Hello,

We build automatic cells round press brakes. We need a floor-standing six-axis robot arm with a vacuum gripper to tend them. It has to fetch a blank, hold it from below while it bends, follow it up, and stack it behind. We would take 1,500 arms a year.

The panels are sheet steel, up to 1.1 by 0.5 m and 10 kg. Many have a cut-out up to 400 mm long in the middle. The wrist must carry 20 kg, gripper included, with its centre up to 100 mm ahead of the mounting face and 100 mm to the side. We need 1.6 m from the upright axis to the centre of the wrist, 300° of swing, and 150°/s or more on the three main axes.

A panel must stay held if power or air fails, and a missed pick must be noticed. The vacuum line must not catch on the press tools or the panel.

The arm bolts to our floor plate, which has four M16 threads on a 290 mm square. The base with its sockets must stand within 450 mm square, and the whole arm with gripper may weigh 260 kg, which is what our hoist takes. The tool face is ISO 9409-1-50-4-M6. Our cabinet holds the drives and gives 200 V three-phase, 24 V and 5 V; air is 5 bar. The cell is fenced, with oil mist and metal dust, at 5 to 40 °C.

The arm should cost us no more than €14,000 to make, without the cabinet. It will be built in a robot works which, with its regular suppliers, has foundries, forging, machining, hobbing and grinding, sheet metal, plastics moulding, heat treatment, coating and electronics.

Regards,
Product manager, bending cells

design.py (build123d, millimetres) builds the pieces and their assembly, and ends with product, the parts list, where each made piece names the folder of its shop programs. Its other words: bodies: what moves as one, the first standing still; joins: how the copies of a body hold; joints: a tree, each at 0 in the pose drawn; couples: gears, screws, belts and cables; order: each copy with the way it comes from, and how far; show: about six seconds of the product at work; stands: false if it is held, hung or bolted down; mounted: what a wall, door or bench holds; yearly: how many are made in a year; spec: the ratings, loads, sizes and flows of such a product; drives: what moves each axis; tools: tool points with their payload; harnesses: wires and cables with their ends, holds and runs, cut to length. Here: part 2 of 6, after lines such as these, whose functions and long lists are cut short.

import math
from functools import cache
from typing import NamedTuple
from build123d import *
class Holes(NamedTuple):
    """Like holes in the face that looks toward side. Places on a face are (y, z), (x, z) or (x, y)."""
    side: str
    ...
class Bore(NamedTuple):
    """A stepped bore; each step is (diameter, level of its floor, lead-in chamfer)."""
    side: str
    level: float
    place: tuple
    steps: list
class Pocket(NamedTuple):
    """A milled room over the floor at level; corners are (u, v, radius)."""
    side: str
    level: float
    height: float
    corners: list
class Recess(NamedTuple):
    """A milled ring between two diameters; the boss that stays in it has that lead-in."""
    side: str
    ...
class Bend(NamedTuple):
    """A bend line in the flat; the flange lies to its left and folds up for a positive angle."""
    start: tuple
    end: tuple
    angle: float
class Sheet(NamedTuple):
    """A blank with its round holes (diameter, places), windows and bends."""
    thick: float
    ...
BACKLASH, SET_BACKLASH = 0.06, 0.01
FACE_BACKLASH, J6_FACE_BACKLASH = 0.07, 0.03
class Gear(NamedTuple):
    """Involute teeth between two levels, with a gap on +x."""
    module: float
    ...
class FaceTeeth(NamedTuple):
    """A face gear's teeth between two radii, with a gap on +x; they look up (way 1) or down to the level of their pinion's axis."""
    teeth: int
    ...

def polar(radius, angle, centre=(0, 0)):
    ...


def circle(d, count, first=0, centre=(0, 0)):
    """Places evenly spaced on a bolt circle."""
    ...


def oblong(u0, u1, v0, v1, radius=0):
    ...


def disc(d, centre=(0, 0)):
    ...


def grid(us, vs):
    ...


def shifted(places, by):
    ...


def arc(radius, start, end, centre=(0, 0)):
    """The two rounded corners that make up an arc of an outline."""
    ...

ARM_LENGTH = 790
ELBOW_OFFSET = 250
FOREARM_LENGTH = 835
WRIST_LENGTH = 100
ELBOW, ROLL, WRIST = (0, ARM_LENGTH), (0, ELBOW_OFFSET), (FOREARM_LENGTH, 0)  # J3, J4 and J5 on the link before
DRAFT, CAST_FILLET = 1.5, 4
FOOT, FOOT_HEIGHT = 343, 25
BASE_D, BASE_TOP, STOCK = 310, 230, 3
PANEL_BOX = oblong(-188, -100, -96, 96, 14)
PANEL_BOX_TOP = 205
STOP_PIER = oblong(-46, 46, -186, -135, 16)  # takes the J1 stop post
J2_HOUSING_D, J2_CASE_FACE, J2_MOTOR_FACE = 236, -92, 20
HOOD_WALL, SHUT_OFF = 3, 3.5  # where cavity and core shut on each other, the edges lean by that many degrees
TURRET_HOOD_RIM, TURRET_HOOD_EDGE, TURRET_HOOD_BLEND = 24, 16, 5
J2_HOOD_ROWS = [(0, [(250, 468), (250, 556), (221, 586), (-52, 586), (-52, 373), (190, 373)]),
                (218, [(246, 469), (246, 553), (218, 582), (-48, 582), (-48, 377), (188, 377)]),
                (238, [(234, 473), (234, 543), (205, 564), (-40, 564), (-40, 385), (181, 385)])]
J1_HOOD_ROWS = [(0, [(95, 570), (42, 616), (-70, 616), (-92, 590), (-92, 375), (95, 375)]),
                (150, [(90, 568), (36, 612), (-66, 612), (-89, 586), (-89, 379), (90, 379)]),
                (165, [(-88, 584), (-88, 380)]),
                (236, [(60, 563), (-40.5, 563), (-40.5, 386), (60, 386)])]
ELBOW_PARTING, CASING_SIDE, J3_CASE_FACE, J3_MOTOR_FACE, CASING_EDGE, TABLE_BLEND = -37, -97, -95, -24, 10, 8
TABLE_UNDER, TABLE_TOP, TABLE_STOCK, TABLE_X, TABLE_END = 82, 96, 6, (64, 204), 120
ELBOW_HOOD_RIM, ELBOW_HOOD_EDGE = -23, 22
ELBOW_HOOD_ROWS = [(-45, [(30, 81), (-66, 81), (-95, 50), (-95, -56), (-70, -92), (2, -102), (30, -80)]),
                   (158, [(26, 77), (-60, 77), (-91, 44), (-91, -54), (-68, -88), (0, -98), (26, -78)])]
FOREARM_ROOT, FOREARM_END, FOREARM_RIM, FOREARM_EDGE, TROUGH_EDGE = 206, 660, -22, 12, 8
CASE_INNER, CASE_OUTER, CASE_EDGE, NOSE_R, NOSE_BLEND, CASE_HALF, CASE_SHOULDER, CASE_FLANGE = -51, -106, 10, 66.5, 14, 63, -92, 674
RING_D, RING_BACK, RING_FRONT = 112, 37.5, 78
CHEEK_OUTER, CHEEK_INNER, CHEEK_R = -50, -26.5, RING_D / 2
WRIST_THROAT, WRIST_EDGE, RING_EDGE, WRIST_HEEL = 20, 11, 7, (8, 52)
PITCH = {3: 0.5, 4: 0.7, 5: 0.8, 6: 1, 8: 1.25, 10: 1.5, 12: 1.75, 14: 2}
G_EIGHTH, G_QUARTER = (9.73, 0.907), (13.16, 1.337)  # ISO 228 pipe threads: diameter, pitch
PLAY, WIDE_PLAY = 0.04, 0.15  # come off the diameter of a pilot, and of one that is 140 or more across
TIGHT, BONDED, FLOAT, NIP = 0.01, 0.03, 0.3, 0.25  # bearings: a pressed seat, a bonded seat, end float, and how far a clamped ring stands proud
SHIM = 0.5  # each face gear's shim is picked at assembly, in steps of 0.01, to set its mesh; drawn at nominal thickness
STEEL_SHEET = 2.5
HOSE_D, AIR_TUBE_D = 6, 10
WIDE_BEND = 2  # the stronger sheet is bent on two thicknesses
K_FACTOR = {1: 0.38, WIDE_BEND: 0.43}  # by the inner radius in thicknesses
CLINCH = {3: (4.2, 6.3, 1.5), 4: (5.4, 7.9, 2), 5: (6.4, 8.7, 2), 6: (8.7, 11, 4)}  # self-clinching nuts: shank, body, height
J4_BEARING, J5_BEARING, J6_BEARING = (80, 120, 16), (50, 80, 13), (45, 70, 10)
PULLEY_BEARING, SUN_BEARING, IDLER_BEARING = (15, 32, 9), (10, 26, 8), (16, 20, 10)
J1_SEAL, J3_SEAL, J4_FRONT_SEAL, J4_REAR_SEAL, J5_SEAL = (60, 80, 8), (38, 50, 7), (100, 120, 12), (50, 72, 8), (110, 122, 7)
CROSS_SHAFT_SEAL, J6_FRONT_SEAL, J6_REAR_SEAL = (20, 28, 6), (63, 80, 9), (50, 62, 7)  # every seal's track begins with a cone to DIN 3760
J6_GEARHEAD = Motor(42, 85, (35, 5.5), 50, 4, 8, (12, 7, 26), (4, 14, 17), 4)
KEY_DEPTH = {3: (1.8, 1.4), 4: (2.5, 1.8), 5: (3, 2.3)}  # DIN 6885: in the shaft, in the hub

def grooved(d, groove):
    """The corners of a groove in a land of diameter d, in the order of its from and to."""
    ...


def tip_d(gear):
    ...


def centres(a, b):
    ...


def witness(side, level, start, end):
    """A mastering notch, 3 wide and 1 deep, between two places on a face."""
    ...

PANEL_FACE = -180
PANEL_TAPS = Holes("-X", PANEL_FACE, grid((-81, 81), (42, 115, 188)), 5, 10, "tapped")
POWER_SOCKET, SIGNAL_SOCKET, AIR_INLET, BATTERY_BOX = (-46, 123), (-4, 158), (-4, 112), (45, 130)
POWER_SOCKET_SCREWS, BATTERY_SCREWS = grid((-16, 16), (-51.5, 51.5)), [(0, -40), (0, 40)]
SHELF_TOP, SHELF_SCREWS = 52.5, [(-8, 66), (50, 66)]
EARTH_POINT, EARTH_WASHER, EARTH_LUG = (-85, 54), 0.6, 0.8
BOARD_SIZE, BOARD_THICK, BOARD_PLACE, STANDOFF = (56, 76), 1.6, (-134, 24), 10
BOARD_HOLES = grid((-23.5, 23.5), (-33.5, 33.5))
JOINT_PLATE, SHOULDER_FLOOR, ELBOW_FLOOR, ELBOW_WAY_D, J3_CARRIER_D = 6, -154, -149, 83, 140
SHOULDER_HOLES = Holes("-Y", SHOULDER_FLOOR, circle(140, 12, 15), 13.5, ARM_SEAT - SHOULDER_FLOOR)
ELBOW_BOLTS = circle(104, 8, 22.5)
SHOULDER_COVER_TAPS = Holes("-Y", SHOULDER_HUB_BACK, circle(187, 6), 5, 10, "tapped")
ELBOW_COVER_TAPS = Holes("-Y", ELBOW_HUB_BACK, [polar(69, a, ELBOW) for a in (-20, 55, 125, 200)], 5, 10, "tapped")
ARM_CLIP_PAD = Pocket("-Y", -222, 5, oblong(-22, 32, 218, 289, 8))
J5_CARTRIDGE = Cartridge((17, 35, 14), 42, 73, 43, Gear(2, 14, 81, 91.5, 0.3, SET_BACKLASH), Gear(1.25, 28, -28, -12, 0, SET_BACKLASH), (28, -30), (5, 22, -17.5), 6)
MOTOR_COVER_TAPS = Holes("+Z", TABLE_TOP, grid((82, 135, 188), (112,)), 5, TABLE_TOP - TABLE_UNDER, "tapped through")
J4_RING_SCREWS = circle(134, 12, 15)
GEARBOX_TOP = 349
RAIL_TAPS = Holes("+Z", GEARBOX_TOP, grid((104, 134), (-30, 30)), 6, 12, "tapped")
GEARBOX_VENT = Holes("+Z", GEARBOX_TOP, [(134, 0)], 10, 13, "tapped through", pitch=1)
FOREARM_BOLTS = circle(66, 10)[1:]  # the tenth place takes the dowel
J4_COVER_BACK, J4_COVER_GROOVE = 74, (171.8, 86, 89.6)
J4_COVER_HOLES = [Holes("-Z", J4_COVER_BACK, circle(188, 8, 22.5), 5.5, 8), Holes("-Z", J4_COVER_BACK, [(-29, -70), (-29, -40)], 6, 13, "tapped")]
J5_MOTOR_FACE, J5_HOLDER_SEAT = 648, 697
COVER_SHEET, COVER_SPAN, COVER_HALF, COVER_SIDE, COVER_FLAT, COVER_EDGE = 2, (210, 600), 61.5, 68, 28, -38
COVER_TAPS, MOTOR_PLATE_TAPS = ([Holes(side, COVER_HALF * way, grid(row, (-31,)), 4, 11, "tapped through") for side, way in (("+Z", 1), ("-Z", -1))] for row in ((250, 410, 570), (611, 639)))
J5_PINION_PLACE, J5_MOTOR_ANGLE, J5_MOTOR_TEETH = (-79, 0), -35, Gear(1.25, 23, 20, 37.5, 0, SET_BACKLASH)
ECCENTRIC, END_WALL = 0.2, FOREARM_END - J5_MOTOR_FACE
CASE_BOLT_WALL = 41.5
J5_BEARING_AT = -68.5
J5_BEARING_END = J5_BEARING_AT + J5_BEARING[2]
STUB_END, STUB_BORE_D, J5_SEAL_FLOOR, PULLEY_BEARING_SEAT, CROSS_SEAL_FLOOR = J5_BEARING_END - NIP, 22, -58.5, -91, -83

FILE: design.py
STUB_BORES = [Bore("+Y", CASE_INNER, WRIST, [(J5_SEAL[1], STUB_END, 0.5), (STUB_BORE_D, CROSS_SEAL_FLOOR - 1, 0)]),
              Bore("-Y", CASE_OUTER, WRIST, [(PULLEY_BEARING[1] + BONDED, PULLEY_BEARING_SEAT, 0.5), (CROSS_SHAFT_SEAL[1], CROSS_SEAL_FLOOR, 0.5)])]
GEAR_ROOM = [Recess("+Y", STUB_END, WRIST, J5_BEARING[0], J5_SEAL[1], J5_SEAL_FLOOR, 0.5), Recess("+Y", J5_SEAL_FLOOR, WRIST, J5_BEARING[0], 114, J5_BEARING_AT - SHIM)]
J5_RING_SCREWS = circle(37, 8, 22.5)
J5_RING_TAPS = Holes("+Y", STUB_END, shifted(J5_RING_SCREWS, WRIST), 5, 14, "tapped")
# Grease goes in at the spur pair, through the cartridge's open bearings and out of the nose.
CASE_GREASE_PORTS = [Holes("+Z", CASE_BOLT_WALL, [(687, -68)], 10, 7, "tapped through", pitch=1), Holes("+Z", 64, [(FOREARM_LENGTH, -80)], 10, 14, "tapped through", (14, 3), 1)]
J5_NOTCHES = [witness("+Y", CASE_INNER, (FOREARM_LENGTH - 76, 0), (FOREARM_LENGTH - 65, 0)), witness("-Y", CHEEK_OUTER, (-CHEEK_R - 3, 0), (1.5 - CHEEK_R, 0))]
J5_FACE_TEETH = FaceTeeth(48, 47.5, 54, J5_PINION_PLACE[0], J5_CARTRIDGE.pinion, -1)
J5_FACE_GROOVE = Recess("-Z", J5_FACE_TEETH.tip, (0, 0), 86, 2 * J5_FACE_TEETH.inner, -62)
J5_FACE_GEAR = [(73, -72), (J5_FACE_GROOVE.inner, -72, 0.5), (J5_FACE_GROOVE.inner, J5_FACE_TEETH.tip), (2 * J5_FACE_TEETH.outer, J5_FACE_TEETH.tip), (2 * J5_FACE_TEETH.outer, -62), (J5_SEAL[0], -62),
                (J5_SEAL[0], -54), (105, CHEEK_OUTER), (J5_BEARING[1], CHEEK_OUTER, 0.5), (J5_BEARING[1], J5_BEARING_AT), (73, J5_BEARING_AT)]
J5_GEAR_TAPS = Holes("+Z", CHEEK_OUTER, circle(92, 12, 15)[1:-1], 5, 8.5, "tapped")
PILOT_FLOOR = -47.5
PILOT_RING = [(74, J5_BEARING_END, 0.3), (J5_BEARING[1] - PLAY, J5_BEARING_END, 0.5), (J5_BEARING[1] - PLAY, PILOT_FLOOR, 0.5), (74, PILOT_FLOOR, 0.3)]
PILOT_RELIEF = Pocket("+Z", PILOT_FLOOR - 1.2, 1.2, oblong(28, 48, -12, 12, 5))  # passes the idler's keeper

# ---------------------------------------------------------------- J6's belt on the forearm's far side
# The J6 motor lies in the forearm. Its belt turns a cross shaft on the J5 axis, whose sun drives the J6 face gear through an idler in the cheek.
BELT_PITCH, BELT_LENGTH, BELT_SPAN, BELT_BACK, PULLEY_TEETH = 5, 630, (108.5, 120.5), 1.25, (24, 48)  # AT5; levels count toward -y
PULLEY_D = [teeth * BELT_PITCH / math.pi - BELT_BACK for teeth in PULLEY_TEETH]
BELT_RUN = (BELT_LENGTH - sum(PULLEY_TEETH) * BELT_PITCH / 2) / 2
BELT_CENTRES = (BELT_RUN + math.sqrt(BELT_RUN**2 - (PULLEY_D[1] - PULLEY_D[0]) ** 2 / 2)) / 2
J6_MOTOR_FACE, J6_MOTOR_RISE, TAKE_UP, PULLEY_HUB = -93, 33.5, 1.5, (100, 119.5)  # the motor slides each way by the take-up to tension the belt
BELT_ANGLE = 180 - math.degrees(math.asin(J6_MOTOR_RISE / BELT_CENTRES))
J6_MOTOR_PLACE = polar(BELT_CENTRES, BELT_ANGLE, WRIST)
J6_MOTOR_SCREWS = circle(J6_GEARHEAD.bolt_circle, 4, 45, J6_MOTOR_PLACE)


def belt_loop(more):
    """An outline that much outside both pulleys."""
    wrap = math.degrees(math.acos((PULLEY_D[1] - PULLEY_D[0]) / 2 / BELT_CENTRES))
    return arc(PULLEY_D[0] / 2 + more, BELT_ANGLE - wrap, BELT_ANGLE + wrap, J6_MOTOR_PLACE) + arc(PULLEY_D[1] / 2 + more, BELT_ANGLE + wrap, BELT_ANGLE + 360 - wrap, WRIST)


def take_up_slot(size, place, radius):
    return oblong(place[0] - size / 2 - TAKE_UP, place[0] + size / 2 + TAKE_UP, place[1] - size / 2, place[1] + size / 2, radius)


# The gearhead is bolted to a steel slide on the bench. A screw through a forked lug draws the slide back until each strand pulls 230 N;
# then three screws on heavy washers, all clear of the belt and the pulley, clamp it from outside.
SLIDE_THICK, SLIDE_HALF, SLIDE_SPAN, SLIDE_SCREW_SEAT = 4, 21.5, (J6_MOTOR_PLACE[0] - 54, J6_MOTOR_PLACE[0] + 33), -101
SLIDE_FLOOR, SLIDE_SCREWS = J6_MOTOR_FACE - SLIDE_THICK, shifted([(28.5, 0), (-33, -10), (-33, 10)], J6_MOTOR_PLACE)
J6_MOTOR_PAD = oblong(546, 650, 6, 58, 6)
J6_MOTOR_SEAT = Pocket("+Y", SLIDE_FLOOR, 60, oblong(SLIDE_SPAN[0] - 2 * TAKE_UP, J5_MOTOR_FACE, J6_MOTOR_RISE - SLIDE_HALF - FLOAT, J6_MOTOR_RISE + SLIDE_HALF + FLOAT, 7.5))
SLIDE_SEATS = [Pocket("-Y", SLIDE_SCREW_SEAT, SLIDE_SCREW_SEAT - CASE_OUTER, take_up_slot(16, place, 8)) for place in SLIDE_SCREWS]
PILOT_SLOTS, HEAD_SLOTS, SLIDE_SLOTS = ([Pocket("-Y", SLIDE_FLOOR + 0.5, SLIDE_FLOOR + 0.5 - top, take_up_slot(d, place, d / 2)) for place in places] for d, top, places in
                                        ((J6_GEARHEAD.pilot[0] + 0.6, CASE_OUTER, [J6_MOTOR_PLACE]), (7.6, CASE_OUTER, J6_MOTOR_SCREWS), (5.5, SLIDE_SCREW_SEAT, SLIDE_SCREWS)))
TENSION_FACE, TENSION_PLACE = 540, (-79, J6_MOTOR_RISE)
TENSION_LUG = [(top, oblong(TENSION_FACE - 2, TENSION_FACE + 13, J6_MOTOR_RISE + low, J6_MOTOR_RISE + high, 2.5)) for top, low, high in ((-82.5, -9, 9), (-71, -13, -2.3), (-71, 2.3, 13))]
TENSION_SEAT = Pocket("+Y", -88, 18, oblong(TENSION_FACE - 16, TENSION_FACE, J6_MOTOR_RISE - 20, J6_MOTOR_RISE + 20, 7.5))
BELT_COVER_WALL, BELT_COVER_TOP, BELT_COVER_ROOM = 2.5, -128, 4.5
BELT_COVER_FLANGE = [(557, -60, 8), *arc(60, -90, 90, WRIST), (557, 63, 8)]
BELT_COVER_TAPS = [Holes("-Y", CASE_OUTER, grid((564,), (-40, 40)), 4, SLIDE_FLOOR - CASE_OUTER, "tapped through"), Holes("-Y", CASE_OUTER, [(720, -38), polar(52, -75, WRIST), polar(52, 75, WRIST)], 4, 9, "tapped")]

# ---------------------------------------------------------------- wrist, J6 and tool flange
SUN_TEETH, IDLER_TEETH = Gear(1.5, 17, PILOT_FLOOR, -38.6, 0, SET_BACKLASH), Gear(1.5, 22, -47, -38.5, 0, SET_BACKLASH, 0.7)
IDLER_PLACE, SUN_BEARING_AT = (centres(SUN_TEETH, IDLER_TEETH), 0), -38
CROSS_SHAFT_TAP, PULLEY_KEY = Holes("-Z", 0.5 - PULLEY_HUB[1], [(0, 0)], 5, 11, "tapped"), (5, 16, -109.5)
CROSS_SHAFT = [(0, CROSS_SHAFT_TAP.level), (PULLEY_BEARING[0], CROSS_SHAFT_TAP.level, 0.5), (PULLEY_BEARING[0], PULLEY_BEARING_SEAT), (17.5, PULLEY_BEARING_SEAT), (CROSS_SHAFT_SEAL[0], -88),
               (CROSS_SHAFT_SEAL[0], SUN_TEETH.start), (tip_d(SUN_TEETH), SUN_TEETH.start), (tip_d(SUN_TEETH), SUN_TEETH.end), (13, SUN_TEETH.end), (13, SUN_BEARING_AT),
               (SUN_BEARING[0], SUN_BEARING_AT), (SUN_BEARING[0], SUN_BEARING_AT + SUN_BEARING[2], 0.5), (0, SUN_BEARING_AT + SUN_BEARING[2])]
# The idler's needles run straight on its ground bore and on the stud's ground journal. The cage is picked by its needles' grade for 0.002 to 0.006 of preload, so the idler has no radial play.
IDLER_BORE, IDLER_END = IDLER_BEARING[1], IDLER_TEETH.start + IDLER_BEARING[2]
IDLER = [(IDLER_BORE, IDLER_TEETH.start, 0.3), (tip_d(IDLER_TEETH), IDLER_TEETH.start), (tip_d(IDLER_TEETH), IDLER_TEETH.end), (26, IDLER_TEETH.end), (26, IDLER_END, 0.3), (IDLER_BORE, IDLER_END, 0.3)]
# The stud is turned by the slot in its eccentric shank until the sun has no play. Its screw then draws the wide flange onto the cheek with 9 kN, and that seat takes the tooth forces' moment.
STUD_NOSE, STUD_SHOULDER, STUD_SEAT, STUD_END, STUD_FLANGE_D = IDLER_TEETH.start - 0.2, IDLER_END + 0.2, -34.3, -28, 27
IDLER_STUD = [(0, STUD_NOSE), (IDLER_BEARING[0], STUD_NOSE, 0.5), (IDLER_BEARING[0], STUD_SHOULDER), (STUD_FLANGE_D, STUD_SHOULDER, 0.3), (STUD_FLANGE_D, STUD_SEAT, 0.3), (12, STUD_SEAT), (12, STUD_END), (0, STUD_END)]
STUD_SHANK = Recess("+Z", STUD_END, (0, ECCENTRIC), 10 - TIGHT, 24, STUD_SEAT, 0.3)
STUD_TAP, KEEPER_TAP = Holes("+Z", STUD_END, [STUD_SHANK.place], 6, 9.5, "tapped"), Holes("-Z", STUD_NOSE, [(0, 0)], 4, 8, "tapped through")
STUD_SLOT = Pocket("+Z", STUD_END - 1.2, 1.2, oblong(-7, 7, ECCENTRIC - 0.8, ECCENTRIC + 0.8, 0.8))
STUD_HOLE = Holes("+Y", STUD_END + 0.5, [(IDLER_PLACE[0], -ECCENTRIC)], 10, STUD_END + 0.5 - STUD_SEAT, "reamed", (15.5, 18))
CHEEK_BORES = [Bore("-Y", CHEEK_OUTER, (0, 0), [(J5_BEARING[1], PILOT_FLOOR, 0.5), (31, SUN_BEARING_AT, 0), (SUN_BEARING[1], SUN_BEARING_AT + SUN_BEARING[2] + FLOAT, 0.3), (20, -29, 0)]),
               Bore("-Y", CHEEK_OUTER, IDLER_PLACE, [(38, IDLER_END, 0), (STUD_FLANGE_D + 1, STUD_SEAT, 0)])]
CHEEK_HOLES = Holes("+Y", CHEEK_OUTER + 9, J5_GEAR_TAPS.places, 5.5, 9, sink=(10, 30))
J6_PILOT_D, J6_BEARING_AT, J6_REAR_SEAL_AT, J6_HOUSING_STEP, J6_HOUSING_FRONT, CLAMP_PILOT_D, CLAMP_SEAT = 93, 66, 42, 84, 91, 54, 40
J6_BEARING_END = J6_BEARING_AT + J6_BEARING[2]
WRIST_BORE = Bore("+X", RING_FRONT, (0, 0), [(J6_PILOT_D, 49, 1), (J6_REAR_SEAL[1], CLAMP_SEAT, 0.5), (CLAMP_PILOT_D, RING_BACK - WRIST_THROAT, 0)])
J6_GEAR_ROOM = Recess("+X", WRIST_BORE.steps[0][1], (0, 0), 75, J6_PILOT_D - 1, 43.3)
WRIST_GREASE_PORT = Holes("+Y", RING_D / 2 - 1, [(58, 0)], 10, 9.5, "tapped through", (14, 2), 1)
WRIST_VENT, WRIST_VENT_TURN = WRIST_GREASE_PORT._replace(level=66, depth=20.5, sink=()), Rot(125, 0, 0)  # on the heel, beside the cheek
J6_HOUSING_TAPS = Holes("+X", RING_FRONT, circle(102, 9, 180)[1:], 4, 12, "tapped")
J6_HOUSING_HOLES = Holes("+Z", J6_HOUSING_STEP, J6_HOUSING_TAPS.places, 4.5, J6_HOUSING_STEP - RING_FRONT)
J6_HOUSING_GROOVE = (90.7, 71, 73)
J6_HOUSING = [(J6_BEARING[1], J6_BEARING_AT + NIP, 0.5), (J6_PILOT_D - PLAY, J6_BEARING_AT + NIP, 0.5), *grooved(J6_PILOT_D - PLAY, J6_HOUSING_GROOVE), (J6_PILOT_D - PLAY, RING_FRONT),
              (RING_D - 2, RING_FRONT), (RING_D - 2, J6_HOUSING_STEP, 0.3), (92, J6_HOUSING_STEP), (92, J6_HOUSING_FRONT, 0.5), (J6_FRONT_SEAL[1], J6_HOUSING_FRONT, 0.5),
              (J6_FRONT_SEAL[1], J6_HOUSING_FRONT - J6_FRONT_SEAL[2]), (64, J6_HOUSING_FRONT - J6_FRONT_SEAL[2]), (64, J6_BEARING_END), (J6_BEARING[1], J6_BEARING_END)]
J6_HOUSING_FLAT = Pocket("+Z", RING_FRONT - 0.5, 7, oblong(-70, CHEEK_OUTER + 0.5, -36, 36))  # passes the gear case
J6_RING_TAPS = Holes("-Z", J6_BEARING_AT + NIP, circle(80, 8, 22.5), 4, 7, "tapped")
J6_NOTCHES = [witness("+Z", J6_HOUSING_FRONT, (43.5, 0), (48, 0)), witness("+Z", WRIST_LENGTH, (30, 0), (34, 0))]
J6_FACE_TEETH = FaceTeeth(54, 40, 45, IDLER_PLACE[0], IDLER_TEETH, -1, J6_FACE_BACKLASH)
J6_HUB_BACK, J6_GEAR_WEB = 41, (52, 60)
J6_FACE_GROOVE = Recess("-Z", J6_FACE_TEETH.tip, (0, 0), 46.5, 2 * J6_FACE_TEETH.inner, 50)
J6_FACE_GEAR = [(44, J6_HUB_BACK, 0.3), (J6_FACE_GROOVE.inner, J6_HUB_BACK, 0.3), (J6_FACE_GROOVE.inner, J6_FACE_TEETH.tip), (2 * J6_FACE_TEETH.outer, J6_FACE_TEETH.tip), (2 * J6_FACE_TEETH.outer, 57, 0.5), (55, 57),
                (55, J6_BEARING_AT - SHIM, 0.3), (J6_BEARING[0] + PLAY, J6_BEARING_AT - SHIM, 0.5), (J6_BEARING[0] + PLAY, J6_GEAR_WEB[1]), (27, J6_GEAR_WEB[1]), (27, J6_GEAR_WEB[0]), (44, J6_GEAR_WEB[0])]
J6_SEAL_SLEEVE = [(J6_FACE_GROOVE.inner + BONDED, J6_HUB_BACK), (47.4, J6_HUB_BACK), (J6_REAR_SEAL[0], 44), (J6_REAR_SEAL[0], J6_FACE_GROOVE.floor, 0.3),
                  (J6_FACE_GROOVE.inner + BONDED, J6_FACE_GROOVE.floor, 0.3)]
J6_GEAR_HOLES = [Holes("+Z", J6_GEAR_WEB[1], circle(36, 9)[1:], 4.5, J6_GEAR_WEB[1] - J6_GEAR_WEB[0]), Holes("+Z", J6_GEAR_WEB[1], circle(36, 1), 4, 9, "reamed")]
# The conduit clamp is a bell-mouthed bush, shut in under the J6 rear seal; its lip snaps behind the conduit's last rib.
CONDUIT_D = 26  # the thickest corrugated conduit that bears J5's whole travel
CLAMP_LIP, CLAMP_END = 46, 48
CONDUIT_CLAMP = [(CONDUIT_D + 1, RING_BACK, 3), (CLAMP_PILOT_D - WIDE_PLAY, RING_BACK, 0.5), (CLAMP_PILOT_D - WIDE_PLAY, CLAMP_SEAT), (J6_REAR_SEAL[1] - 0.3, CLAMP_SEAT),
                 (J6_REAR_SEAL[1] - 0.3, J6_REAR_SEAL_AT), (42, J6_REAR_SEAL_AT), (42, CLAMP_END, 0.5), (CONDUIT_D - 1, CLAMP_END), (CONDUIT_D - 1, CLAMP_LIP), (CONDUIT_D + 1, CLAMP_LIP - 2)]
CLAMP_GROOVE = Recess("+Z", J6_REAR_SEAL_AT, (0, 0), 42, 50, CLAMP_SEAT + 0.2)  # clears the face gear's hub
# The flange is ISO 9409-1-50-4-M6, hollow for the tool's hose.
FLANGE_BACK = J6_GEAR_WEB[1] + NIP
TOOL_FLANGE = [(27, FLANGE_BACK, 0.5), (J6_BEARING[0], FLANGE_BACK, 0.5), (J6_BEARING[0], J6_BEARING_END), (55, J6_BEARING_END), (55, 77), (58, 77), (J6_FRONT_SEAL[0], 82.5),
               (J6_FRONT_SEAL[0], WRIST_LENGTH, 0.5), (31.5, WRIST_LENGTH, 0.5), (31.5, 94), (27, 94)]
TOOL_TAPS = Holes("+Z", WRIST_LENGTH, circle(50, 4, 45), 6, 10, "tapped")
TOOL_DOWEL = Holes("+Z", WRIST_LENGTH, circle(50, 1, 90), 6, 5, "reamed")
FLANGE_HOLES = [Holes("-Z", FLANGE_BACK, J6_GEAR_HOLES[0].places, 4, 9, "tapped"), Holes("-Z", FLANGE_BACK, J6_GEAR_HOLES[1].places, 4, 6, "reamed")]

# ---------------------------------------------------------------- gripper, with z out of the flange and x along the beam
POST_TOP, BEAM_SIZE, BAR_SIZE, CUP_FACE, CUP_D, CUP_PITCH, CUP_THREAD = 66, (490, 60, 30), (30, 266, 15), 110, 60, 236, 7
POST = [(0, 46), (8, 46), (8, -5.5), (31.5 - PLAY, -5.5, 0.5), (31.5 - PLAY, 0), (63, 0, 0.5), (63, 8), (38, 8), (38, POST_TOP - 12), (70, POST_TOP - 12, 0.5), (70, POST_TOP, 0.5), (0, POST_TOP)]
SWIVEL_TAP = Holes("-Z", POST[2][1], [(0, 0)], G_EIGHTH[0], 8, "tapped", pitch=G_EIGHTH[1])  # the swivel comes off with the gripper, and is plugged in the open
POST_HOLES = [Holes("-Z", 0, TOOL_TAPS.places, 6.6, 8), Holes("-Z", 0, TOOL_DOWEL.places, 6.1, 5.5, "blind"), Holes("+Z", POST_TOP, TOOL_TAPS.places, 11, 12), Holes("+Z", POST_TOP, circle(54, 2), 8, 12, "tapped through")]
POST_PORTS = [Holes(sign + "X", level, [(0, z)], 5, 15, "tapped through", (13, 2)) for sign, level in (("+", 17.5), ("-", -17.5)) for z in (22, 40)]
BEAM_HOLES = Holes("+Z", POST_TOP + BEAM_SIZE[2], POST_HOLES[3].places, 9, BEAM_SIZE[2])
# Each clip holds two cup tubes under the beam, one on each side of its screw.
TUBE_CLIP_TAPS, TUBE_CLIP_PITCH = Holes("-Z", POST_TOP, grid((130, 180, -130, -180), (0,)), 6, 12, "tapped"), 24
BEAM_CORES = grid((-15, 15), (POST_TOP + BEAM_SIZE[2] / 2,))
BEAM_TAPS = [Holes(side, way * BEAM_SIZE[0] / 2, BEAM_CORES, 8, 20, "tapped through") for side, way in (("+X", 1), ("-X", -1))]
BAR_UNDER = POST_TOP + (BEAM_SIZE[2] - BAR_SIZE[2]) / 2
BAR_HOLES = Holes("+X", BAR_SIZE[0] / 2, BEAM_CORES, 9, BAR_SIZE[0])
BAR_TAPS = Holes("+Z", BAR_UNDER + BAR_SIZE[2], grid((0,), (-CUP_PITCH / 2, CUP_PITCH / 2)), G_QUARTER[0], BAR_SIZE[2], "tapped through", pitch=G_QUARTER[1])
BAR_OUTLINE = oblong(-BAR_SIZE[0] / 2, BAR_SIZE[0] / 2, -BAR_SIZE[1] / 2, BAR_SIZE[1] / 2, BAR_SIZE[0] / 2)
BAR_POCKETS = [Pocket("+Z", BAR_UNDER + 5, BAR_SIZE[2] - 5, oblong(-9, 9, *sorted((36 * way, 100 * way)), 8)) for way in (1, -1)]  # lighten the load on J3


# ---------------------------------------------------------------- sheet metal, cable clips and hood fixings
def reach(thick, angle=90, radius=1):
    """From a bend line to the outer corner of the bend, whose inner radius is given in thicknesses."""
    return (1 + radius) * thick * math.tan(math.radians(angle) / 2) - math.radians(angle) * thick * (radius + K_FACTOR[radius]) / 2


def nut_holes(side, level, places, thread, thick=STEEL_SHEET):
    return Holes(side, level, places, CLINCH[thread][0], thick)


def cable_window(more=0):
    return oblong(-56 - more, 36 + more, 480 - more, 602 + more, 12 + more)


class Clip(NamedTuple):
    """A P-clip of bore d whose bundle lies over place; its screw is toward turn."""
    d: float
    side: str
    level: float
    place: tuple
    turn: float

    @property
    def screw(self):
        return polar(self.d / 2 + 9, self.turn, self.place)


CLIP_WALL, CLIP_LEGS = 2.8, 2
TUBE_CLIP_AXIS = HOSE_D / 2 + CLIP_WALL  # of a cup tube, from the beam
BEND = reach(STEEL_SHEET)
BRACKET_DECK, BRACKET_BACK, BRACKET_THICK = 335, -252, 4
# Clips
BASE_CLIP = Clip(20, "+Z", SHELF_TOP, (-55, 16), 270)
TURRET_CLIP = Clip(20, "-Y", J2_MOTOR_FACE, (-8, 418), 180)
DECK_CLIP = Clip(16, "+Z", BRACKET_DECK + BRACKET_THICK, (-14, -164), 180)
LOOP_CLIP = Clip(16, "+Y", BRACKET_BACK + BRACKET_THICK, (74, 394), -30)
ARM_CLIP = Clip(16, "-Y", ARM_CLIP_PAD.level, (0, 235), 0)
PIPE_CLIP = Clip(16, "-Y", ELBOW_FLOOR - JOINT_PLATE, (0, ARM_LENGTH - 33.5), 0)
ELBOW_CLIP = Clip(12, "+Z", -12, (0, 75), 0)
ROLL_CLIP = Clip(8, "+Y", 0, (24, 190), 0)
FOREARM_CLIP = Clip(8, "+Y", -42, (340, -6), 270)
# The conduit is held at both ends. Its slack lies in a wave between the motor plate and the cable cover, and is drawn out as J5 bends
MOTOR_PLATE_TOP = -4
CONDUIT_CLIP = Clip(CONDUIT_D, "+Y", MOTOR_PLATE_TOP, (285, 10), 90)
PIPE_CLIP_TAP = Holes("+Z", JOINT_PLATE, shifted([PIPE_CLIP.screw], (0, -ARM_LENGTH)), 6, JOINT_PLATE, "tapped through")
ARM_CLIP_TAP = Holes("-Y", ARM_CLIP.level, [ARM_CLIP.screw], 6, 11, "tapped through")
FOREARM_CLIP_TAPS = [Holes("+Y", level, [clip.screw], 6, 13, "tapped") for clip, level in ((FOREARM_CLIP, FOREARM_CLIP.level), (CONDUIT_CLIP, MOTOR_PLATE_TOP - COVER_SHEET))]
FOREARM_CLIP_SEATS = [Bore("+Y", tap.level + STOCK, tap.places[0], [(24, tap.level, 0)]) for tap in FOREARM_CLIP_TAPS]
DECK_PAD = Pocket("+Z", BRACKET_DECK, 8, oblong(-60, 18, -175, -128, 8))
DECK_TAPS = Holes("+Z", BRACKET_DECK, [(-42, -139), (4, -139)], 6, 14, "tapped")
BACK_PLATE_TAPS = Holes("+Y", J2_MOTOR_FACE, [(62, 430), (62, 575)], 6, 12, "tapped")
ELBOW_BRACKET_TAPS = Holes("+Y", J3_MOTOR_FACE, [(6, -52), (28, -52)], 5, 10, "tapped")
HOOD_FOOT, HOOD_SCREW_AT, HOOD_BEND = 30, 34, 91  # a hood bracket's foot screw from the wall, the hood's screw from the foot


def hood_wall(rows, corner, way, edge, level):
    """Where the inside of a hood's wall lies at y = level; way is 0 for x and 1 for z."""
    (y0, near), (y1, far) = rows[:2]
    centre = near[corner][way] + (far[corner][way] - near[corner][way]) * (level + HOOD_SCREW_AT - y0) / (y1 - y0)
    return centre + math.copysign(edge - HOOD_WALL + HOOD_SCREW_AT * math.tan(math.radians(HOOD_BEND - 90)), centre)


def hood_slope(rows, corners, share, edge, level):
    """A fixing on the slanted wall between two corners of a hood, that share of the way along."""
    (y0, near), (y1, far) = rows[:2]
    a, b = (Vector(near[k]) + (Vector(far[k]) - Vector(near[k])) * (level + HOOD_SCREW_AT - y0) / (y1 - y0) for k in corners)
    angle = math.degrees(math.atan2((b - a).Y, (b - a).X)) - 90
    return level, polar(edge - HOOD_WALL + HOOD_SCREW_AT * math.tan(math.radians(HOOD_BEND - 90)), angle, tuple(a + (b - a) * share)), angle


# Hood brackets: level of the foot, place of the wall, angle at which the wall lies.
PLATE_FRONT = J2_MOTOR_FACE + STEEL_SHEET

TURRET_HOOD_FIXINGS = [(J2_MOTOR_FACE, (hood_wall(J2_HOOD_ROWS, 0, 0, TURRET_HOOD_EDGE, J2_MOTOR_FACE), 512), 0), hood_slope(J2_HOOD_ROWS, (5, 0), 0.4, TURRET_HOOD_EDGE, J2_MOTOR_FACE),
                       *[(PLATE_FRONT, (hood_wall(J1_HOOD_ROWS, 3, 0, TURRET_HOOD_EDGE, PLATE_FRONT), z), 180) for z in (430, 570)]]
ELBOW_HOOD_FIXINGS = [(J3_MOTOR_FACE, (-38, hood_wall(ELBOW_HOOD_ROWS, 0, 1, ELBOW_HOOD_EDGE, J3_MOTOR_FACE)), 90),
                      (J3_MOTOR_FACE, (hood_wall(ELBOW_HOOD_ROWS, 0, 0, ELBOW_HOOD_EDGE, J3_MOTOR_FACE), -70), 0)]
TURRET_HOOD_FEET, ELBOW_HOOD_FEET = ([polar(-HOOD_FOOT, angle, place) for _, place, angle in fixings] for fixings in (TURRET_HOOD_FIXINGS, ELBOW_HOOD_FIXINGS))
TURRET_HOOD_TAP = Holes("+Y", J2_MOTOR_FACE, TURRET_HOOD_FEET[:2], 5, 10, "tapped")
ELBOW_HOOD_TAPS = Holes("+Y", J3_MOTOR_FACE, ELBOW_HOOD_FEET, 5, 10, "tapped")
# Notches in the hoods' rims: outline, and the y that they reach
TURRET_HOOD_NOTCHES = [(oblong(-103, 68, 325, 388, 14), 180)]
ELBOW_HOOD_NOTCHES = [(oblong(-14, 31, 78, 130, 11), 85), (oblong(25, 80, -36, 72, 14), 140)]
TOOL_SOCKET, AIR_OUTLET = (72, 48), (72, 2)

PANEL = Sheet(STEEL_SHEET, oblong(-89, 89, 32, 198, 5),
              [(5.5, PANEL_TAPS.places + SHELF_SCREWS), (25.3, [SIGNAL_SOCKET]), (14.3, [AIR_INLET]), (12, [BATTERY_BOX]), (4.5, shifted(BATTERY_SCREWS, BATTERY_BOX))],
              [oblong(POWER_SOCKET[0] - 17.5, POWER_SOCKET[0] + 17.5, POWER_SOCKET[1] - 43, POWER_SOCKET[1] + 43, 2)])
PANEL_NUTS = nut_holes("+Z", STEEL_SHEET, shifted(POWER_SOCKET_SCREWS, POWER_SOCKET), 4)
SHELF = Sheet(STEEL_SHEET, oblong(PANEL_FACE + 2 * BEND - 24, -44, -22, 66, 3), bends=[Bend((PANEL_FACE + BEND, -22), (PANEL_FACE + BEND, 66), 90)])
SHELF_NUTS = [nut_holes("-X", PANEL_FACE, shifted(SHELF_SCREWS, (0, STEEL_SHEET - SHELF_TOP)), 5), nut_holes("+Z", STEEL_SHEET, shifted(BOARD_HOLES, BOARD_PLACE), 3),
              nut_holes("+Z", STEEL_SHEET, [BASE_CLIP.screw], 6), nut_holes("+Z", STEEL_SHEET, [EARTH_POINT], 5)]
BACK_PLATE = Sheet(STEEL_SHEET, [(-106, 406, 4), (76, 406, 4), (76, 600, 4), (44, 630, 10), (-76, 630, 10), (-106, 596, 10)], [(6.6, BACK_PLATE_TAPS.places)], [cable_window()])
BACK_PLATE_NUTS = [nut_holes("+Z", STEEL_SHEET, TURRET_HOOD_FEET[2:], 5), nut_holes("+Z", STEEL_SHEET, [TURRET_CLIP.screw], 6)]
LOOP_BEND = BRACKET_BACK + reach(BRACKET_THICK, radius=WIDE_BEND)
LOOP_BRACKET = Sheet(BRACKET_THICK, [(-54, -131, 4), (-54, -185, 10), (50, LOOP_BEND + 22, 6), (50, LOOP_BEND - 76, 6), (106, LOOP_BEND - 76, 6), (106, -215, 20), (14, -160, 6), (14, -131, 4)],
                     [(6.6, DECK_TAPS.places)], bends=[Bend((106, LOOP_BEND), (50, LOOP_BEND), 90)], radius=WIDE_BEND)
LOOP_BRACKET_NUTS = [nut_holes("+Z", BRACKET_THICK, [DECK_CLIP.screw], 6, BRACKET_THICK), nut_holes("-Y", BRACKET_BACK, shifted([LOOP_CLIP.screw], (0, -BRACKET_DECK)), 6, BRACKET_THICK)]
HOOD_CREASE = -reach(STEEL_SHEET, HOOD_BEND, WIDE_BEND)
HOOD_BRACKET = Sheet(STEEL_SHEET, oblong(-HOOD_FOOT - 8, 38, -8, 8, 2), [(5.5, [(-HOOD_FOOT, 0)])], bends=[Bend((HOOD_CREASE, 8), (HOOD_CREASE, -8), HOOD_BEND)], radius=WIDE_BEND)
# The elbow's clip bracket stands clear of the J3 pipe and carries its clip on the axis.
ELBOW_BEND = ELBOW_CLIP.level - BEND
ELBOW_TAB = J3_MOTOR_FACE - ELBOW_CLIP.place[1] - ELBOW_BEND
ELBOW_BRACKET = Sheet(STEEL_SHEET, [(-2, 60, 2), (-2, 30, 2), (22, 30, 3), (22, ELBOW_TAB + 16, 3), (-10, ELBOW_TAB + 16, 2), (-10, ELBOW_TAB - 10, 2), (40, ELBOW_TAB - 10, 2), (40, 60, 2)],
                      [(5.5, [(x, -z) for x, z in ELBOW_BRACKET_TAPS.places])], bends=[Bend((40, -ELBOW_BEND), (22, -ELBOW_BEND), 90)])
ELBOW_BRACKET_NUT = nut_holes("-Y", -ELBOW_CLIP.level, shifted([ELBOW_CLIP.screw], (0, -J3_MOTOR_FACE)), 6)
SHOULDER_PLATE = Sheet(JOINT_PLATE, disc(168), [(13.5, SHOULDER_HOLES.places), (112, [(0, 0)])])
TONGUE = (-37, 217)  # the ends of the chord across the elbow plate's window, which carries the pipe clip
ELBOW_PLATE = Sheet(JOINT_PLATE, disc(124), [(9, ELBOW_BOLTS)], [[polar(ELBOW_WAY_D / 2, TONGUE[0]), *arc(ELBOW_WAY_D / 2, *TONGUE), polar(ELBOW_WAY_D / 2, TONGUE[1])]])
SHOULDER_COVER = Sheet(STEEL_SHEET, disc(202), [(5.5, SHOULDER_COVER_TAPS.places)])
ELBOW_COVER = Sheet(STEEL_SHEET, disc(151), [(5.5, shifted(ELBOW_COVER_TAPS.places, (0, -ARM_LENGTH)))])
J4_RING = Sheet(8, disc(147), [(108, [(0, 0)])])  # keeps the J4 bearing on its shoulder against the forearm's whole moment
J4_RING_HOLES = Holes("+Z", J4_RING.thick, J4_RING_SCREWS, 5.5, J4_RING.thick)
J5_RING = Sheet(4, disc(58), [(5.5, J5_RING_SCREWS), (STUB_BORE_D, [(0, 0)])])
J6_RING = Sheet(4, disc(91), [(4.5, J6_RING_TAPS.places), (63, [(0, 0)])])
J4_SHIM = Sheet(SHIM, disc(94), [(9, FOREARM_BOLTS), (50.3, [(0, 0)])])
J5_SHIM = Sheet(SHIM, disc(58), [(J5_BEARING[0] + 0.3, [(0, 0)])])
J6_SHIM = Sheet(SHIM, disc(55), [(J6_BEARING[0] + 0.3, [(0, 0)])])
IDLER_KEEPER = Sheet(1, disc(24), [(4.3, KEEPER_TAP.places)])
MOTOR_COVER_SIDE, MOTOR_COVER_BACK = 160, 54
COVER_BEND, RELIEF = reach(STEEL_SHEET, radius=WIDE_BEND), 5
COVER_FRONT, COVER_LOW, COVER_HIGH = 207 - COVER_BEND, -42 + COVER_BEND, TABLE_TOP + STEEL_SHEET - COVER_BEND  # the J4 motor cover's bend lines
CORNER_NOTCH = [(-1, -RELIEF), (-RELIEF, -RELIEF), (-RELIEF, RELIEF), (RELIEF, RELIEF), (RELIEF, 1)]
MOTOR_COVER = Sheet(STEEL_SHEET,
                    [(MOTOR_COVER_BACK, COVER_LOW - 150, 3), (COVER_FRONT - 1, COVER_LOW - 150, 3), *shifted(CORNER_NOTCH, (COVER_FRONT, COVER_LOW)),
                     (COVER_FRONT + 150, COVER_LOW + 1, 3), (COVER_FRONT + 150, COVER_HIGH - 1, 3), *[(COVER_FRONT + u, COVER_HIGH - v) for u, v in CORNER_NOTCH[::-1]],
                     (COVER_FRONT - 1, COVER_HIGH + 52, 3), (MOTOR_COVER_BACK, COVER_HIGH + 52, 3)],
                    [(5.5, [(x, COVER_HIGH - COVER_BEND + MOTOR_COVER_SIDE - y) for x, y in MOTOR_COVER_TAPS.places]), (16.3, [TOOL_SOCKET]), (14.3, [AIR_OUTLET])],
                    bends=[Bend((MOTOR_COVER_BACK, COVER_HIGH), (COVER_FRONT - RELIEF, COVER_HIGH), 90), Bend((COVER_FRONT - RELIEF, COVER_LOW), (MOTOR_COVER_BACK, COVER_LOW), 90),
                           Bend((COVER_FRONT, COVER_HIGH - RELIEF), (COVER_FRONT, COVER_LOW + RELIEF), 90)], radius=WIDE_BEND)
COVER_SLOPE = COVER_HALF + COVER_SHEET - COVER_FLAT  # each way, of the cable cover's two 45 degree faces
INNER_CREASE = COVER_FLAT - reach(COVER_SHEET, 45)
OUTER_CREASE = INNER_CREASE + COVER_SLOPE * math.sqrt(2) - 2 * reach(COVER_SHEET, 45)
COVER_AT_AXIS = OUTER_CREASE - reach(COVER_SHEET, 45) + COVER_SIDE - COVER_SLOPE  # where the flat crosses y = 0
CABLE_COVER = Sheet(COVER_SHEET, oblong(*COVER_SPAN, COVER_EDGE - COVER_AT_AXIS, COVER_AT_AXIS - COVER_EDGE, 4),
                    [(4.5, [(x, way * (COVER_AT_AXIS - y)) for x, y in COVER_TAPS[0].places for way in (1, -1)])],
                    bends=[Bend(*[(x, way * crease) for x in COVER_SPAN[::way]], 45) for crease in (OUTER_CREASE, INNER_CREASE) for way in (1, -1)])
# The motor plate shuts the trough ahead of the cable cover
PLATE_REACH = reach(COVER_SHEET)
PLATE_CREASE, PLATE_NOSE, PLATE_SIDES = COVER_HALF + COVER_SHEET - PLATE_REACH, FOREARM_END - PLATE_REACH, (COVER_SPAN[1] + 1, FOREARM_END - 6)
PLATE_AT_AXIS = PLATE_CREASE - PLATE_REACH + MOTOR_PLATE_TOP  # where the flat of a side would cross y = 0
PLATE_TAIL = [(CONDUIT_CLIP.place[0] - 10, z, 6) for z in (2, 44)]
PLATE_HALF = [(345, 49, 20), (PLATE_SIDES[0], 57, 0), (PLATE_SIDES[0], PLATE_AT_AXIS - COVER_EDGE, 4), (PLATE_SIDES[1], PLATE_AT_AXIS - COVER_EDGE, 4), (PLATE_SIDES[1], 57, 0), (PLATE_NOSE + 15, 57, 2)]
MOTOR_PLATE = Sheet(COVER_SHEET, PLATE_HALF + [(x, -z, r) for x, z, r in PLATE_HALF[::-1]] + PLATE_TAIL,
                    [(4.5, [(x, way * (PLATE_AT_AXIS - y)) for x, y in MOTOR_PLATE_TAPS[0].places for way in (1, -1)]), (6.6, [CONDUIT_CLIP.screw])],
                    bends=[Bend((PLATE_NOSE, 57), (PLATE_NOSE, -57), 90), *[Bend(*[(x, way * PLATE_CREASE) for x in PLATE_SIDES[::way]], 90) for way in (1, -1)]])
# The J6 slide, with a tab for its tension screw, is drawn about the gearhead's axis
SLIDE_TAIL, SLIDE_NOSE = (x - J6_MOTOR_PLACE[0] for x in SLIDE_SPAN)
SLIDE_BEND = SLIDE_TAIL + reach(SLIDE_THICK, radius=WIDE_BEND)
SLIDE_EDGE = [(SLIDE_BEND - 23, 10, 2), (-40, 10, 0), (-40, SLIDE_HALF, 6), (SLIDE_NOSE, SLIDE_HALF, 8)]
J6_SLIDE = Sheet(SLIDE_THICK, SLIDE_EDGE + [(x, -z, r) for x, z, r in SLIDE_EDGE[::-1]], [(J6_GEARHEAD.pilot[0] + 0.1, [(0, 0)])], bends=[Bend((SLIDE_BEND, -10), (SLIDE_BEND, 10), 90)], radius=WIDE_BEND)
SLIDE_HOLES = [Holes("+Z", SLIDE_THICK, circle(J6_GEARHEAD.bolt_circle, 4, 45), 4.3, SLIDE_THICK),
               Holes("+Z", SLIDE_THICK, shifted(SLIDE_SCREWS, [-v for v in J6_MOTOR_PLACE]), 5, SLIDE_THICK, "tapped through"),
               Holes("-X", SLIDE_TAIL, [(0, TENSION_PLACE[0] - SLIDE_FLOOR)], 5, SLIDE_THICK, "tapped through")]
# The valve rail is a thin strip with one folded edge, on four sleeves over the gearbox. It carries the ejector and the filter in line above, and the blow-off valve below
RAIL_SHEET, RAIL_SLEEVE, RAIL_SPAN, RAIL_LINE, RAIL_FOLD, BOX_SHEET = 2, 18, (-204, 144), 22, 41, 5
RAIL_UNDER = GEARBOX_TOP + RAIL_SLEEVE
RAIL_TOP = RAIL_UNDER + RAIL_SHEET
EJECTOR, FILTER, VALVE, JUNCTION_BOX = (-26, RAIL_LINE), (-168, RAIL_LINE), (-36, RAIL_LINE - 2), (-85, 182)
EJECTOR_SCREWS, FILTER_SCREWS, VALVE_SCREWS, BOX_SCREWS = (grid((-half, half), (0,)) for half in (50, 18, 12, 60))
VALVE_RAIL = Sheet(RAIL_SHEET, [(RAIL_SPAN[1], -39, 9), (RAIL_SPAN[1], RAIL_FOLD + 9, 2), (RAIL_SPAN[0], RAIL_FOLD + 9, 2), (RAIL_SPAN[0], 8, 8), (48, 4, 40), (92, -39, 12)],
                   [(6.6, RAIL_TAPS.places), (14, GEARBOX_VENT.places), (4.5, shifted(EJECTOR_SCREWS, EJECTOR) + shifted(FILTER_SCREWS, FILTER) + shifted(VALVE_SCREWS, VALVE))],
                   bends=[Bend(*[(x, RAIL_FOLD) for x in RAIL_SPAN], -90)])
BOX_REACH = reach(BOX_SHEET, radius=WIDE_BEND)
BOX_BEND = J4_COVER_BACK - BOX_REACH
BOX_BRACKET = Sheet(BOX_SHEET, oblong(-153, BOX_BEND + 33, 170, 224, 3),
                    [(6.6, [(BOX_BEND - BOX_REACH - y, ELBOW_OFFSET + z) for y, z in J4_COVER_HOLES[1].places]), (4.5, shifted(BOX_SCREWS, JUNCTION_BOX))],
                    bends=[Bend((BOX_BEND, 224), (BOX_BEND, 170), 90)], radius=WIDE_BEND)
BOX_BRACKET_NUT = nut_holes("+Z", BOX_SHEET, [ROLL_CLIP.screw], 6, BOX_SHEET)
WORKPIECE = Sheet(1, [(-530, 290), (-530, -220), (-480, -220), (-480, -252), (480, -252), (480, -220), (530, -220), (530, 290)], windows=[oblong(-150, 150, -180, 150, 3)],
                  bends=[Bend((480, -224), (-480, -224), 90)])


# ---------------------------------------------------------------- sketches and features
WAY = {"+X": Vector(1, 0, 0), "-X": Vector(-1, 0, 0), "+Y": Vector(0, 1, 0), "-Y": Vector(0, -1, 0), "+Z": Vector(0, 0, 1), "-Z": Vector(0, 0, -1)}


def point(side, level, u=0, v=0):
    return Vector({"X": (level, u, v), "Y": (u, level, v), "Z": (u, v, level)}[side[1]])


def seat(side, level, place=(0, 0), turn=0):
    """The place on a face, with z toward side."""
    return Plane(point(side, level, *place), x_dir=point(side, 0, 1, 0), z_dir=WAY[side]).location * Rot(0, 0, turn)


def outline(side, level, corners):
    """A sketch of lines and arcs from corners (u, v) or (u, v, radius)."""
    tips, arcs, edges = [point(side, level, *c[:2]) for c in corners], [], []
    for k, (tip, corner) in enumerate(zip(tips, corners)):
        back, on = (tips[k - 1] - tip).normalized(), (tips[(k + 1) % len(tips)] - tip).normalized()
        radius, half = sum(corner[2:]), math.radians(back.get_angle(on)) / 2
        if radius:
            run, rise = radius / math.tan(half), radius / math.sin(half) - radius
            arcs.append([tip + back * run, tip + (back + on).normalized() * rise, tip + on * run])
        else:
            arcs.append([tip])
    for before, bend in zip([arcs[-1], *arcs], arcs):
        if (bend[0] - before[-1]).length > 1e-6:
            edges.append(Edge.make_line(before[-1], bend[0]))
        if len(bend) > 1:
            edges.append(Edge.make_three_point_arc(*bend))
    face = Face(Wire(edges))
    return face if face.normal_at().dot(WAY[side]) > 0 else outline(side, level, corners[::-1])


def chamfered(profile):
    """The (radius, z) of a turned profile, given as (diameter, z) or (diameter, z, chamfer)."""
    tips, found = [Vector(p[0] / 2, p[1]) for p in profile], []
    for k, (tip, given) in enumerate(zip(tips, profile)):
        near = (tips[k - 1], tips[(k + 1) % len(tips)])
        found += [tip + (other - tip).normalized() * given[2] for other in near] if sum(given[2:]) else [tip]
    return [(p.X, p.Y) for p in found]


def section(profile):
    """The sketch of a turned profile, to be revolved about z."""
    return outline("-Y", 0, chamfered(profile))


def turned(profile, place=Location()):
    return Solid.revolve(section(profile), 360, Axis.Z).moved(place)


def tube(outer, inner, z0, z1, edge=0):
    """The profile of a ring or a plain round."""
    return [(inner, z0, edge * bool(inner)), (outer, z0, edge), (outer, z1, edge), (inner, z1, edge * bool(inner))]


def drafted(axis, parting, low, high, corners, edge=3, lean=DRAFT):
    """A cast block that tapers both ways from its parting, with rounded ends; with a negative lean it widens."""
    with BuildPart() as block:
        for side, end in (("+" + axis, high), ("-" + axis, low)):
            if end != parting:
                with BuildPart() as half:
                    extrude(outline(side, parting, corners), abs(end - parting))
                    draft(half.faces().filter_by(Plane(seat(side, 0)), reverse=True), Plane(seat(side, parting)), lean)
                    if edge:
                        fillet(half.faces().sort_by(Axis((0, 0, 0), WAY[side]))[-1].edges(), edge)
    return block.part


def mound(plan, low, high, edge):
    """An upright block with a rounded top."""
    with BuildPart() as block:
        extrude(outline("+Z", low, plan), high - low)
        fillet(block.faces().sort_by(Axis.Z)[-1].edges(), edge)
    return block.part


def cushion(centres, radius):
    """A faceted body whose edges and corners are all rounded, about those corner centres."""
    with BuildPart() as body:
        ConvexPolyhedron(centres)
        offset(amount=radius, kind=Kind.ARC)
    return body.part


def inside_corners(part, least=20):
    """The hollow edges of a body, where its skin turns by more than that many degrees."""
    sides = {}
    for face in part.faces():
        for edge in face.edges():
            sides.setdefault(edge, []).append(face.normal_at(edge @ 0.5))
    return [edge for edge, (a, *others) in sides.items() for b in others if a.get_angle(b) > least and part.is_inside(edge @ 0.5 + (a - b).normalized() * 0.3)]


def blend(casting, body, radius):
    """Joins a body to the casting that is being built, with a fillet all along the seam."""
    add(body)
    fillet(inside_corners(casting.part), radius)


def pitch_of(holes):
    return holes.pitch or PITCH[holes.d]


def drill_size(holes):
    """Diameter and full depth of the drilled hole under a thread or a reamer."""
    if holes.kind.startswith("tapped"):
        return round(holes.d - pitch_of(holes) + 0.01, 1), holes.depth + 2 * pitch_of(holes) * (holes.kind == "tapped")
    return (holes.d - 0.2, holes.depth + 1) if holes.kind == "reamed" else (holes.d, holes.depth)


def removed(feature):
    """The solids that a group of holes, a bore, a recess or a pocket takes away."""
    if isinstance(feature, Recess):
        _, level, _, inner, outer, floor, lead = feature
        profile = [(inner - 2 * lead, 0)] * bool(lead) + [(inner, -lead), (inner, -abs(floor - level)), (outer, -abs(floor - level)), (outer, 0)]
        return [turned(profile, seat(feature.side, level, feature.place))]
    if isinstance(feature, Pocket):
        return [Solid.extrude(outline(feature.side, feature.level, feature.corners), WAY[feature.side] * feature.height)]
    if isinstance(feature, Bore):
        profile, mouth = [(0, 0)], 0
        for d, floor, lead in feature.steps:
            depth = -abs(floor - feature.level)
            profile += [(d + 2 * lead, mouth)] * bool(lead) + [(d, mouth - lead), (d, depth)]
            mouth = depth
        return [turned(profile + [(0, mouth)], seat(feature.side, feature.level, feature.place))]
    drill, deep = drill_size(feature)
    top = [(0, feature.sink[1]), feature.sink, (feature.sink[0], 0)] if feature.sink else [(0, 0)]
    core = [(drill, -feature.depth), (drill, -deep)] * (deep > feature.depth)
    tip = 0 if "through" in feature.kind else drill / 2 * math.tan(math.radians(20))
    hole = turned(top + [(feature.d, 0), (feature.d, -feature.depth)] + core + [(0, -deep - tip)])
    return [hole.moved(place) for place in seats(feature)]


def machine(*features):
    """Cuts holes, bores and pockets in the part that is being built."""
    if features:
        add([solid for feature in features for solid in removed(feature)], mode=Mode.SUBTRACT)


def face_off(side, level):
    """Faces the part that is being built down to level."""
    split(bisect_by=Plane(seat(side, level)), keep=Keep.BOTTOM)


def seats(holes, lift=0):
    return [seat(holes.side, holes.level, place) * Pos(0, 0, lift) for place in holes.places]


def involute(angle):
    return math.tan(angle) - angle


def half_tooth(gear, radius):
    """Half a tooth's thickness at that radius, in radians, and the pressure angle there."""
    pressure = math.radians(20)
    here = math.acos(min(1, gear.module * gear.teeth / 2 * math.cos(pressure) / radius))
    return (math.pi / 2 + 2 * gear.shift * math.tan(pressure)) / gear.teeth + involute(pressure) - involute(here), here


def tooth_gaps(gear):
    """The sketch of all that the hob takes from a blank; a flank is one arc, or three where the mesh is set close."""
    pitch_r, step = gear.module * gear.teeth / 2, 360 / gear.teeth
    root, top = pitch_r - gear.module * (1.25 - gear.shift), tip_d(gear) / 2 + 0.1
    foot = max(root, pitch_r * math.cos(math.radians(20)))
    shares = (0, 0.07, 0.2, 0.35, 0.55, 0.75, 1) if gear.backlash == SET_BACKLASH else (0, 0.5, 1)
    radii = [root] + [foot + (top - foot) * share for share in shares]
    flank = [(r, step / 2 - math.degrees(half_tooth(gear, r)[0] - gear.backlash / 2 / pitch_r)) for r in radii]
    edges = []
    for k in range(gear.teeth):
        down, up = ([Vector(*polar(r, k * step + way * a), gear.start) for r, a in flank] for way in (-1, 1))
        falling, rising = ([Edge.make_three_point_arc(*points[n:n + 3]) for n in range(0, len(shares) - 1, 2)] for points in (down[:0:-1], up[1:]))
        edges += [*falling, *[Edge.make_line(down[1], down[0]) for _ in range(foot > root)], Edge.make_line(down[0], up[0]),
                  *[Edge.make_line(*up[:2]) for _ in range(foot > root)], *rising, Edge.make_line(up[-1], (*polar(top, (k + 1) * step - flank[-1][1]), gear.start))]
    return Face(Wire.make_circle(top + 2, Plane.XY.offset(gear.start)), [Wire(edges)])


def face_gap_half(face, radius, level):
    """Half the width of a face gear's tooth gap at that radius and level, and the flank's angle."""
    rolling = radius / face.ratio
    half, pressure = half_tooth(face.pinion, rolling)
    return rolling * half - (abs(level - face.axis) - rolling) * math.tan(pressure) + face.backlash / 2, pressure


def face_gaps(face):
    """The tooth gaps of a face gear."""
    ends = []
    for k in range(5):
        radius = face.inner - 0.2 + (face.outer - face.inner + 0.4) * k / 4
        right = [(face_gap_half(face, radius, level)[0], level) for level in (face.root, face.tip + 0.1 * face.way)]
        ends.append(outline("+X", radius, right + [(-y, z) for y, z in right[::-1]]).outer_wire())
    gap = Solid.make_loft(ends)
    return [gap.rotate(Axis.Z, 360 * k / face.teeth) for k in range(face.teeth)]


def key_seat(d, key):
    """The seat of a parallel key on the +x side of a shaft."""
    width, length, middle = key
    return Pocket("+X", d / 2 - KEY_DEPTH[width][0], width, oblong(-width / 2, width / 2, middle - length / 2, middle + length / 2, width / 2))


def keyway(profile, width):
    """The keyway through the narrowest bore of a hub, on its +x side."""
    low, high = min(p[1] for p in profile), max(p[1] for p in profile)
    return Pocket("+Z", low, high - low, oblong(0, min(p[0] for p in profile) / 2 + KEY_DEPTH[width][1], -width / 2, width / 2))


def blank(sheet):
    """The sketch of a sheet piece in the flat."""
    holes = [Wire.make_circle(d / 2, Plane((*place, 0))) for d, places in sheet.holes for place in places]
    return Face(outline("+Z", 0, sheet.corners).outer_wire(), holes + [outline("+Z", 0, window).outer_wire() for window in sheet.windows])


def folded(sheet):
    """The blank with its bends made in turn, outermost first."""
    part = Solid.extrude(blank(sheet), (0, 0, sheet.thick))
    for start, end, angle in sheet.bends:
        line = Vector(*end) - Vector(*start)
        allowance = math.radians(abs(angle)) * sheet.thick * (sheet.radius + K_FACTOR[sheet.radius])
        frame = Plane((*start, 0), x_dir=line, z_dir=(0, 0, 1)).location * Pos(0, -allowance / 2)
        hinge = Axis((0, 0, sheet.thick * (1 + sheet.radius if angle > 0 else -sheet.radius)), (math.copysign(1, angle), 0, 0)).located(frame)
        pieces = (part - frame * Pos(-0.1, 0, -1) * Solid.make_box(line.length + 0.2, allowance, sheet.thick + 2)).solids()
        beyond = (frame * Pos(line.length / 2, allowance + 0.5, sheet.thick / 2)).position
        flange, rest = sorted(pieces, key=lambda piece: not piece.is_inside(beyond))
        back = frame.position - (frame * Pos(0, allowance)).position
        knee = Solid.revolve(frame * outline("+Y", 0, oblong(0, line.length, 0, sheet.thick)), abs(angle), hinge)
        part = rest.fuse(knee, flange.translate(back).rotate(hinge, abs(angle)))
    return part


HOOD_SCREW = Rot(0, 90 - HOOD_BEND, 0) * seat("+X", 0, (0, HOOD_SCREW_AT))  # on a hood bracket


def hood_brackets(fixings):
    return [seat("+Y", level, place, -angle) for level, place, angle in fixings]


# ---------------------------------------------------------------- skins: the outer bodies of castings and hoods
@cache
def base_skin():
    top = BASE_TOP + STOCK
    with BuildPart() as skin:
        add(drafted("Z", -STOCK, -STOCK, FOOT_HEIGHT, oblong(-FOOT / 2, FOOT / 2, -FOOT / 2, FOOT / 2, 28), 2))
        add(drafted("Z", -STOCK, -STOCK, PANEL_BOX_TOP, PANEL_BOX, 2))
        revolve(section([(0, 0), (BASE_D, 0), (BASE_D - 10, top), (0, top)]), Axis.Z)
        fillet(inside_corners(skin.part), CAST_FILLET)
        add(drafted("Z", -STOCK, -STOCK, top, STOP_PIER, 0))
    return skin.part
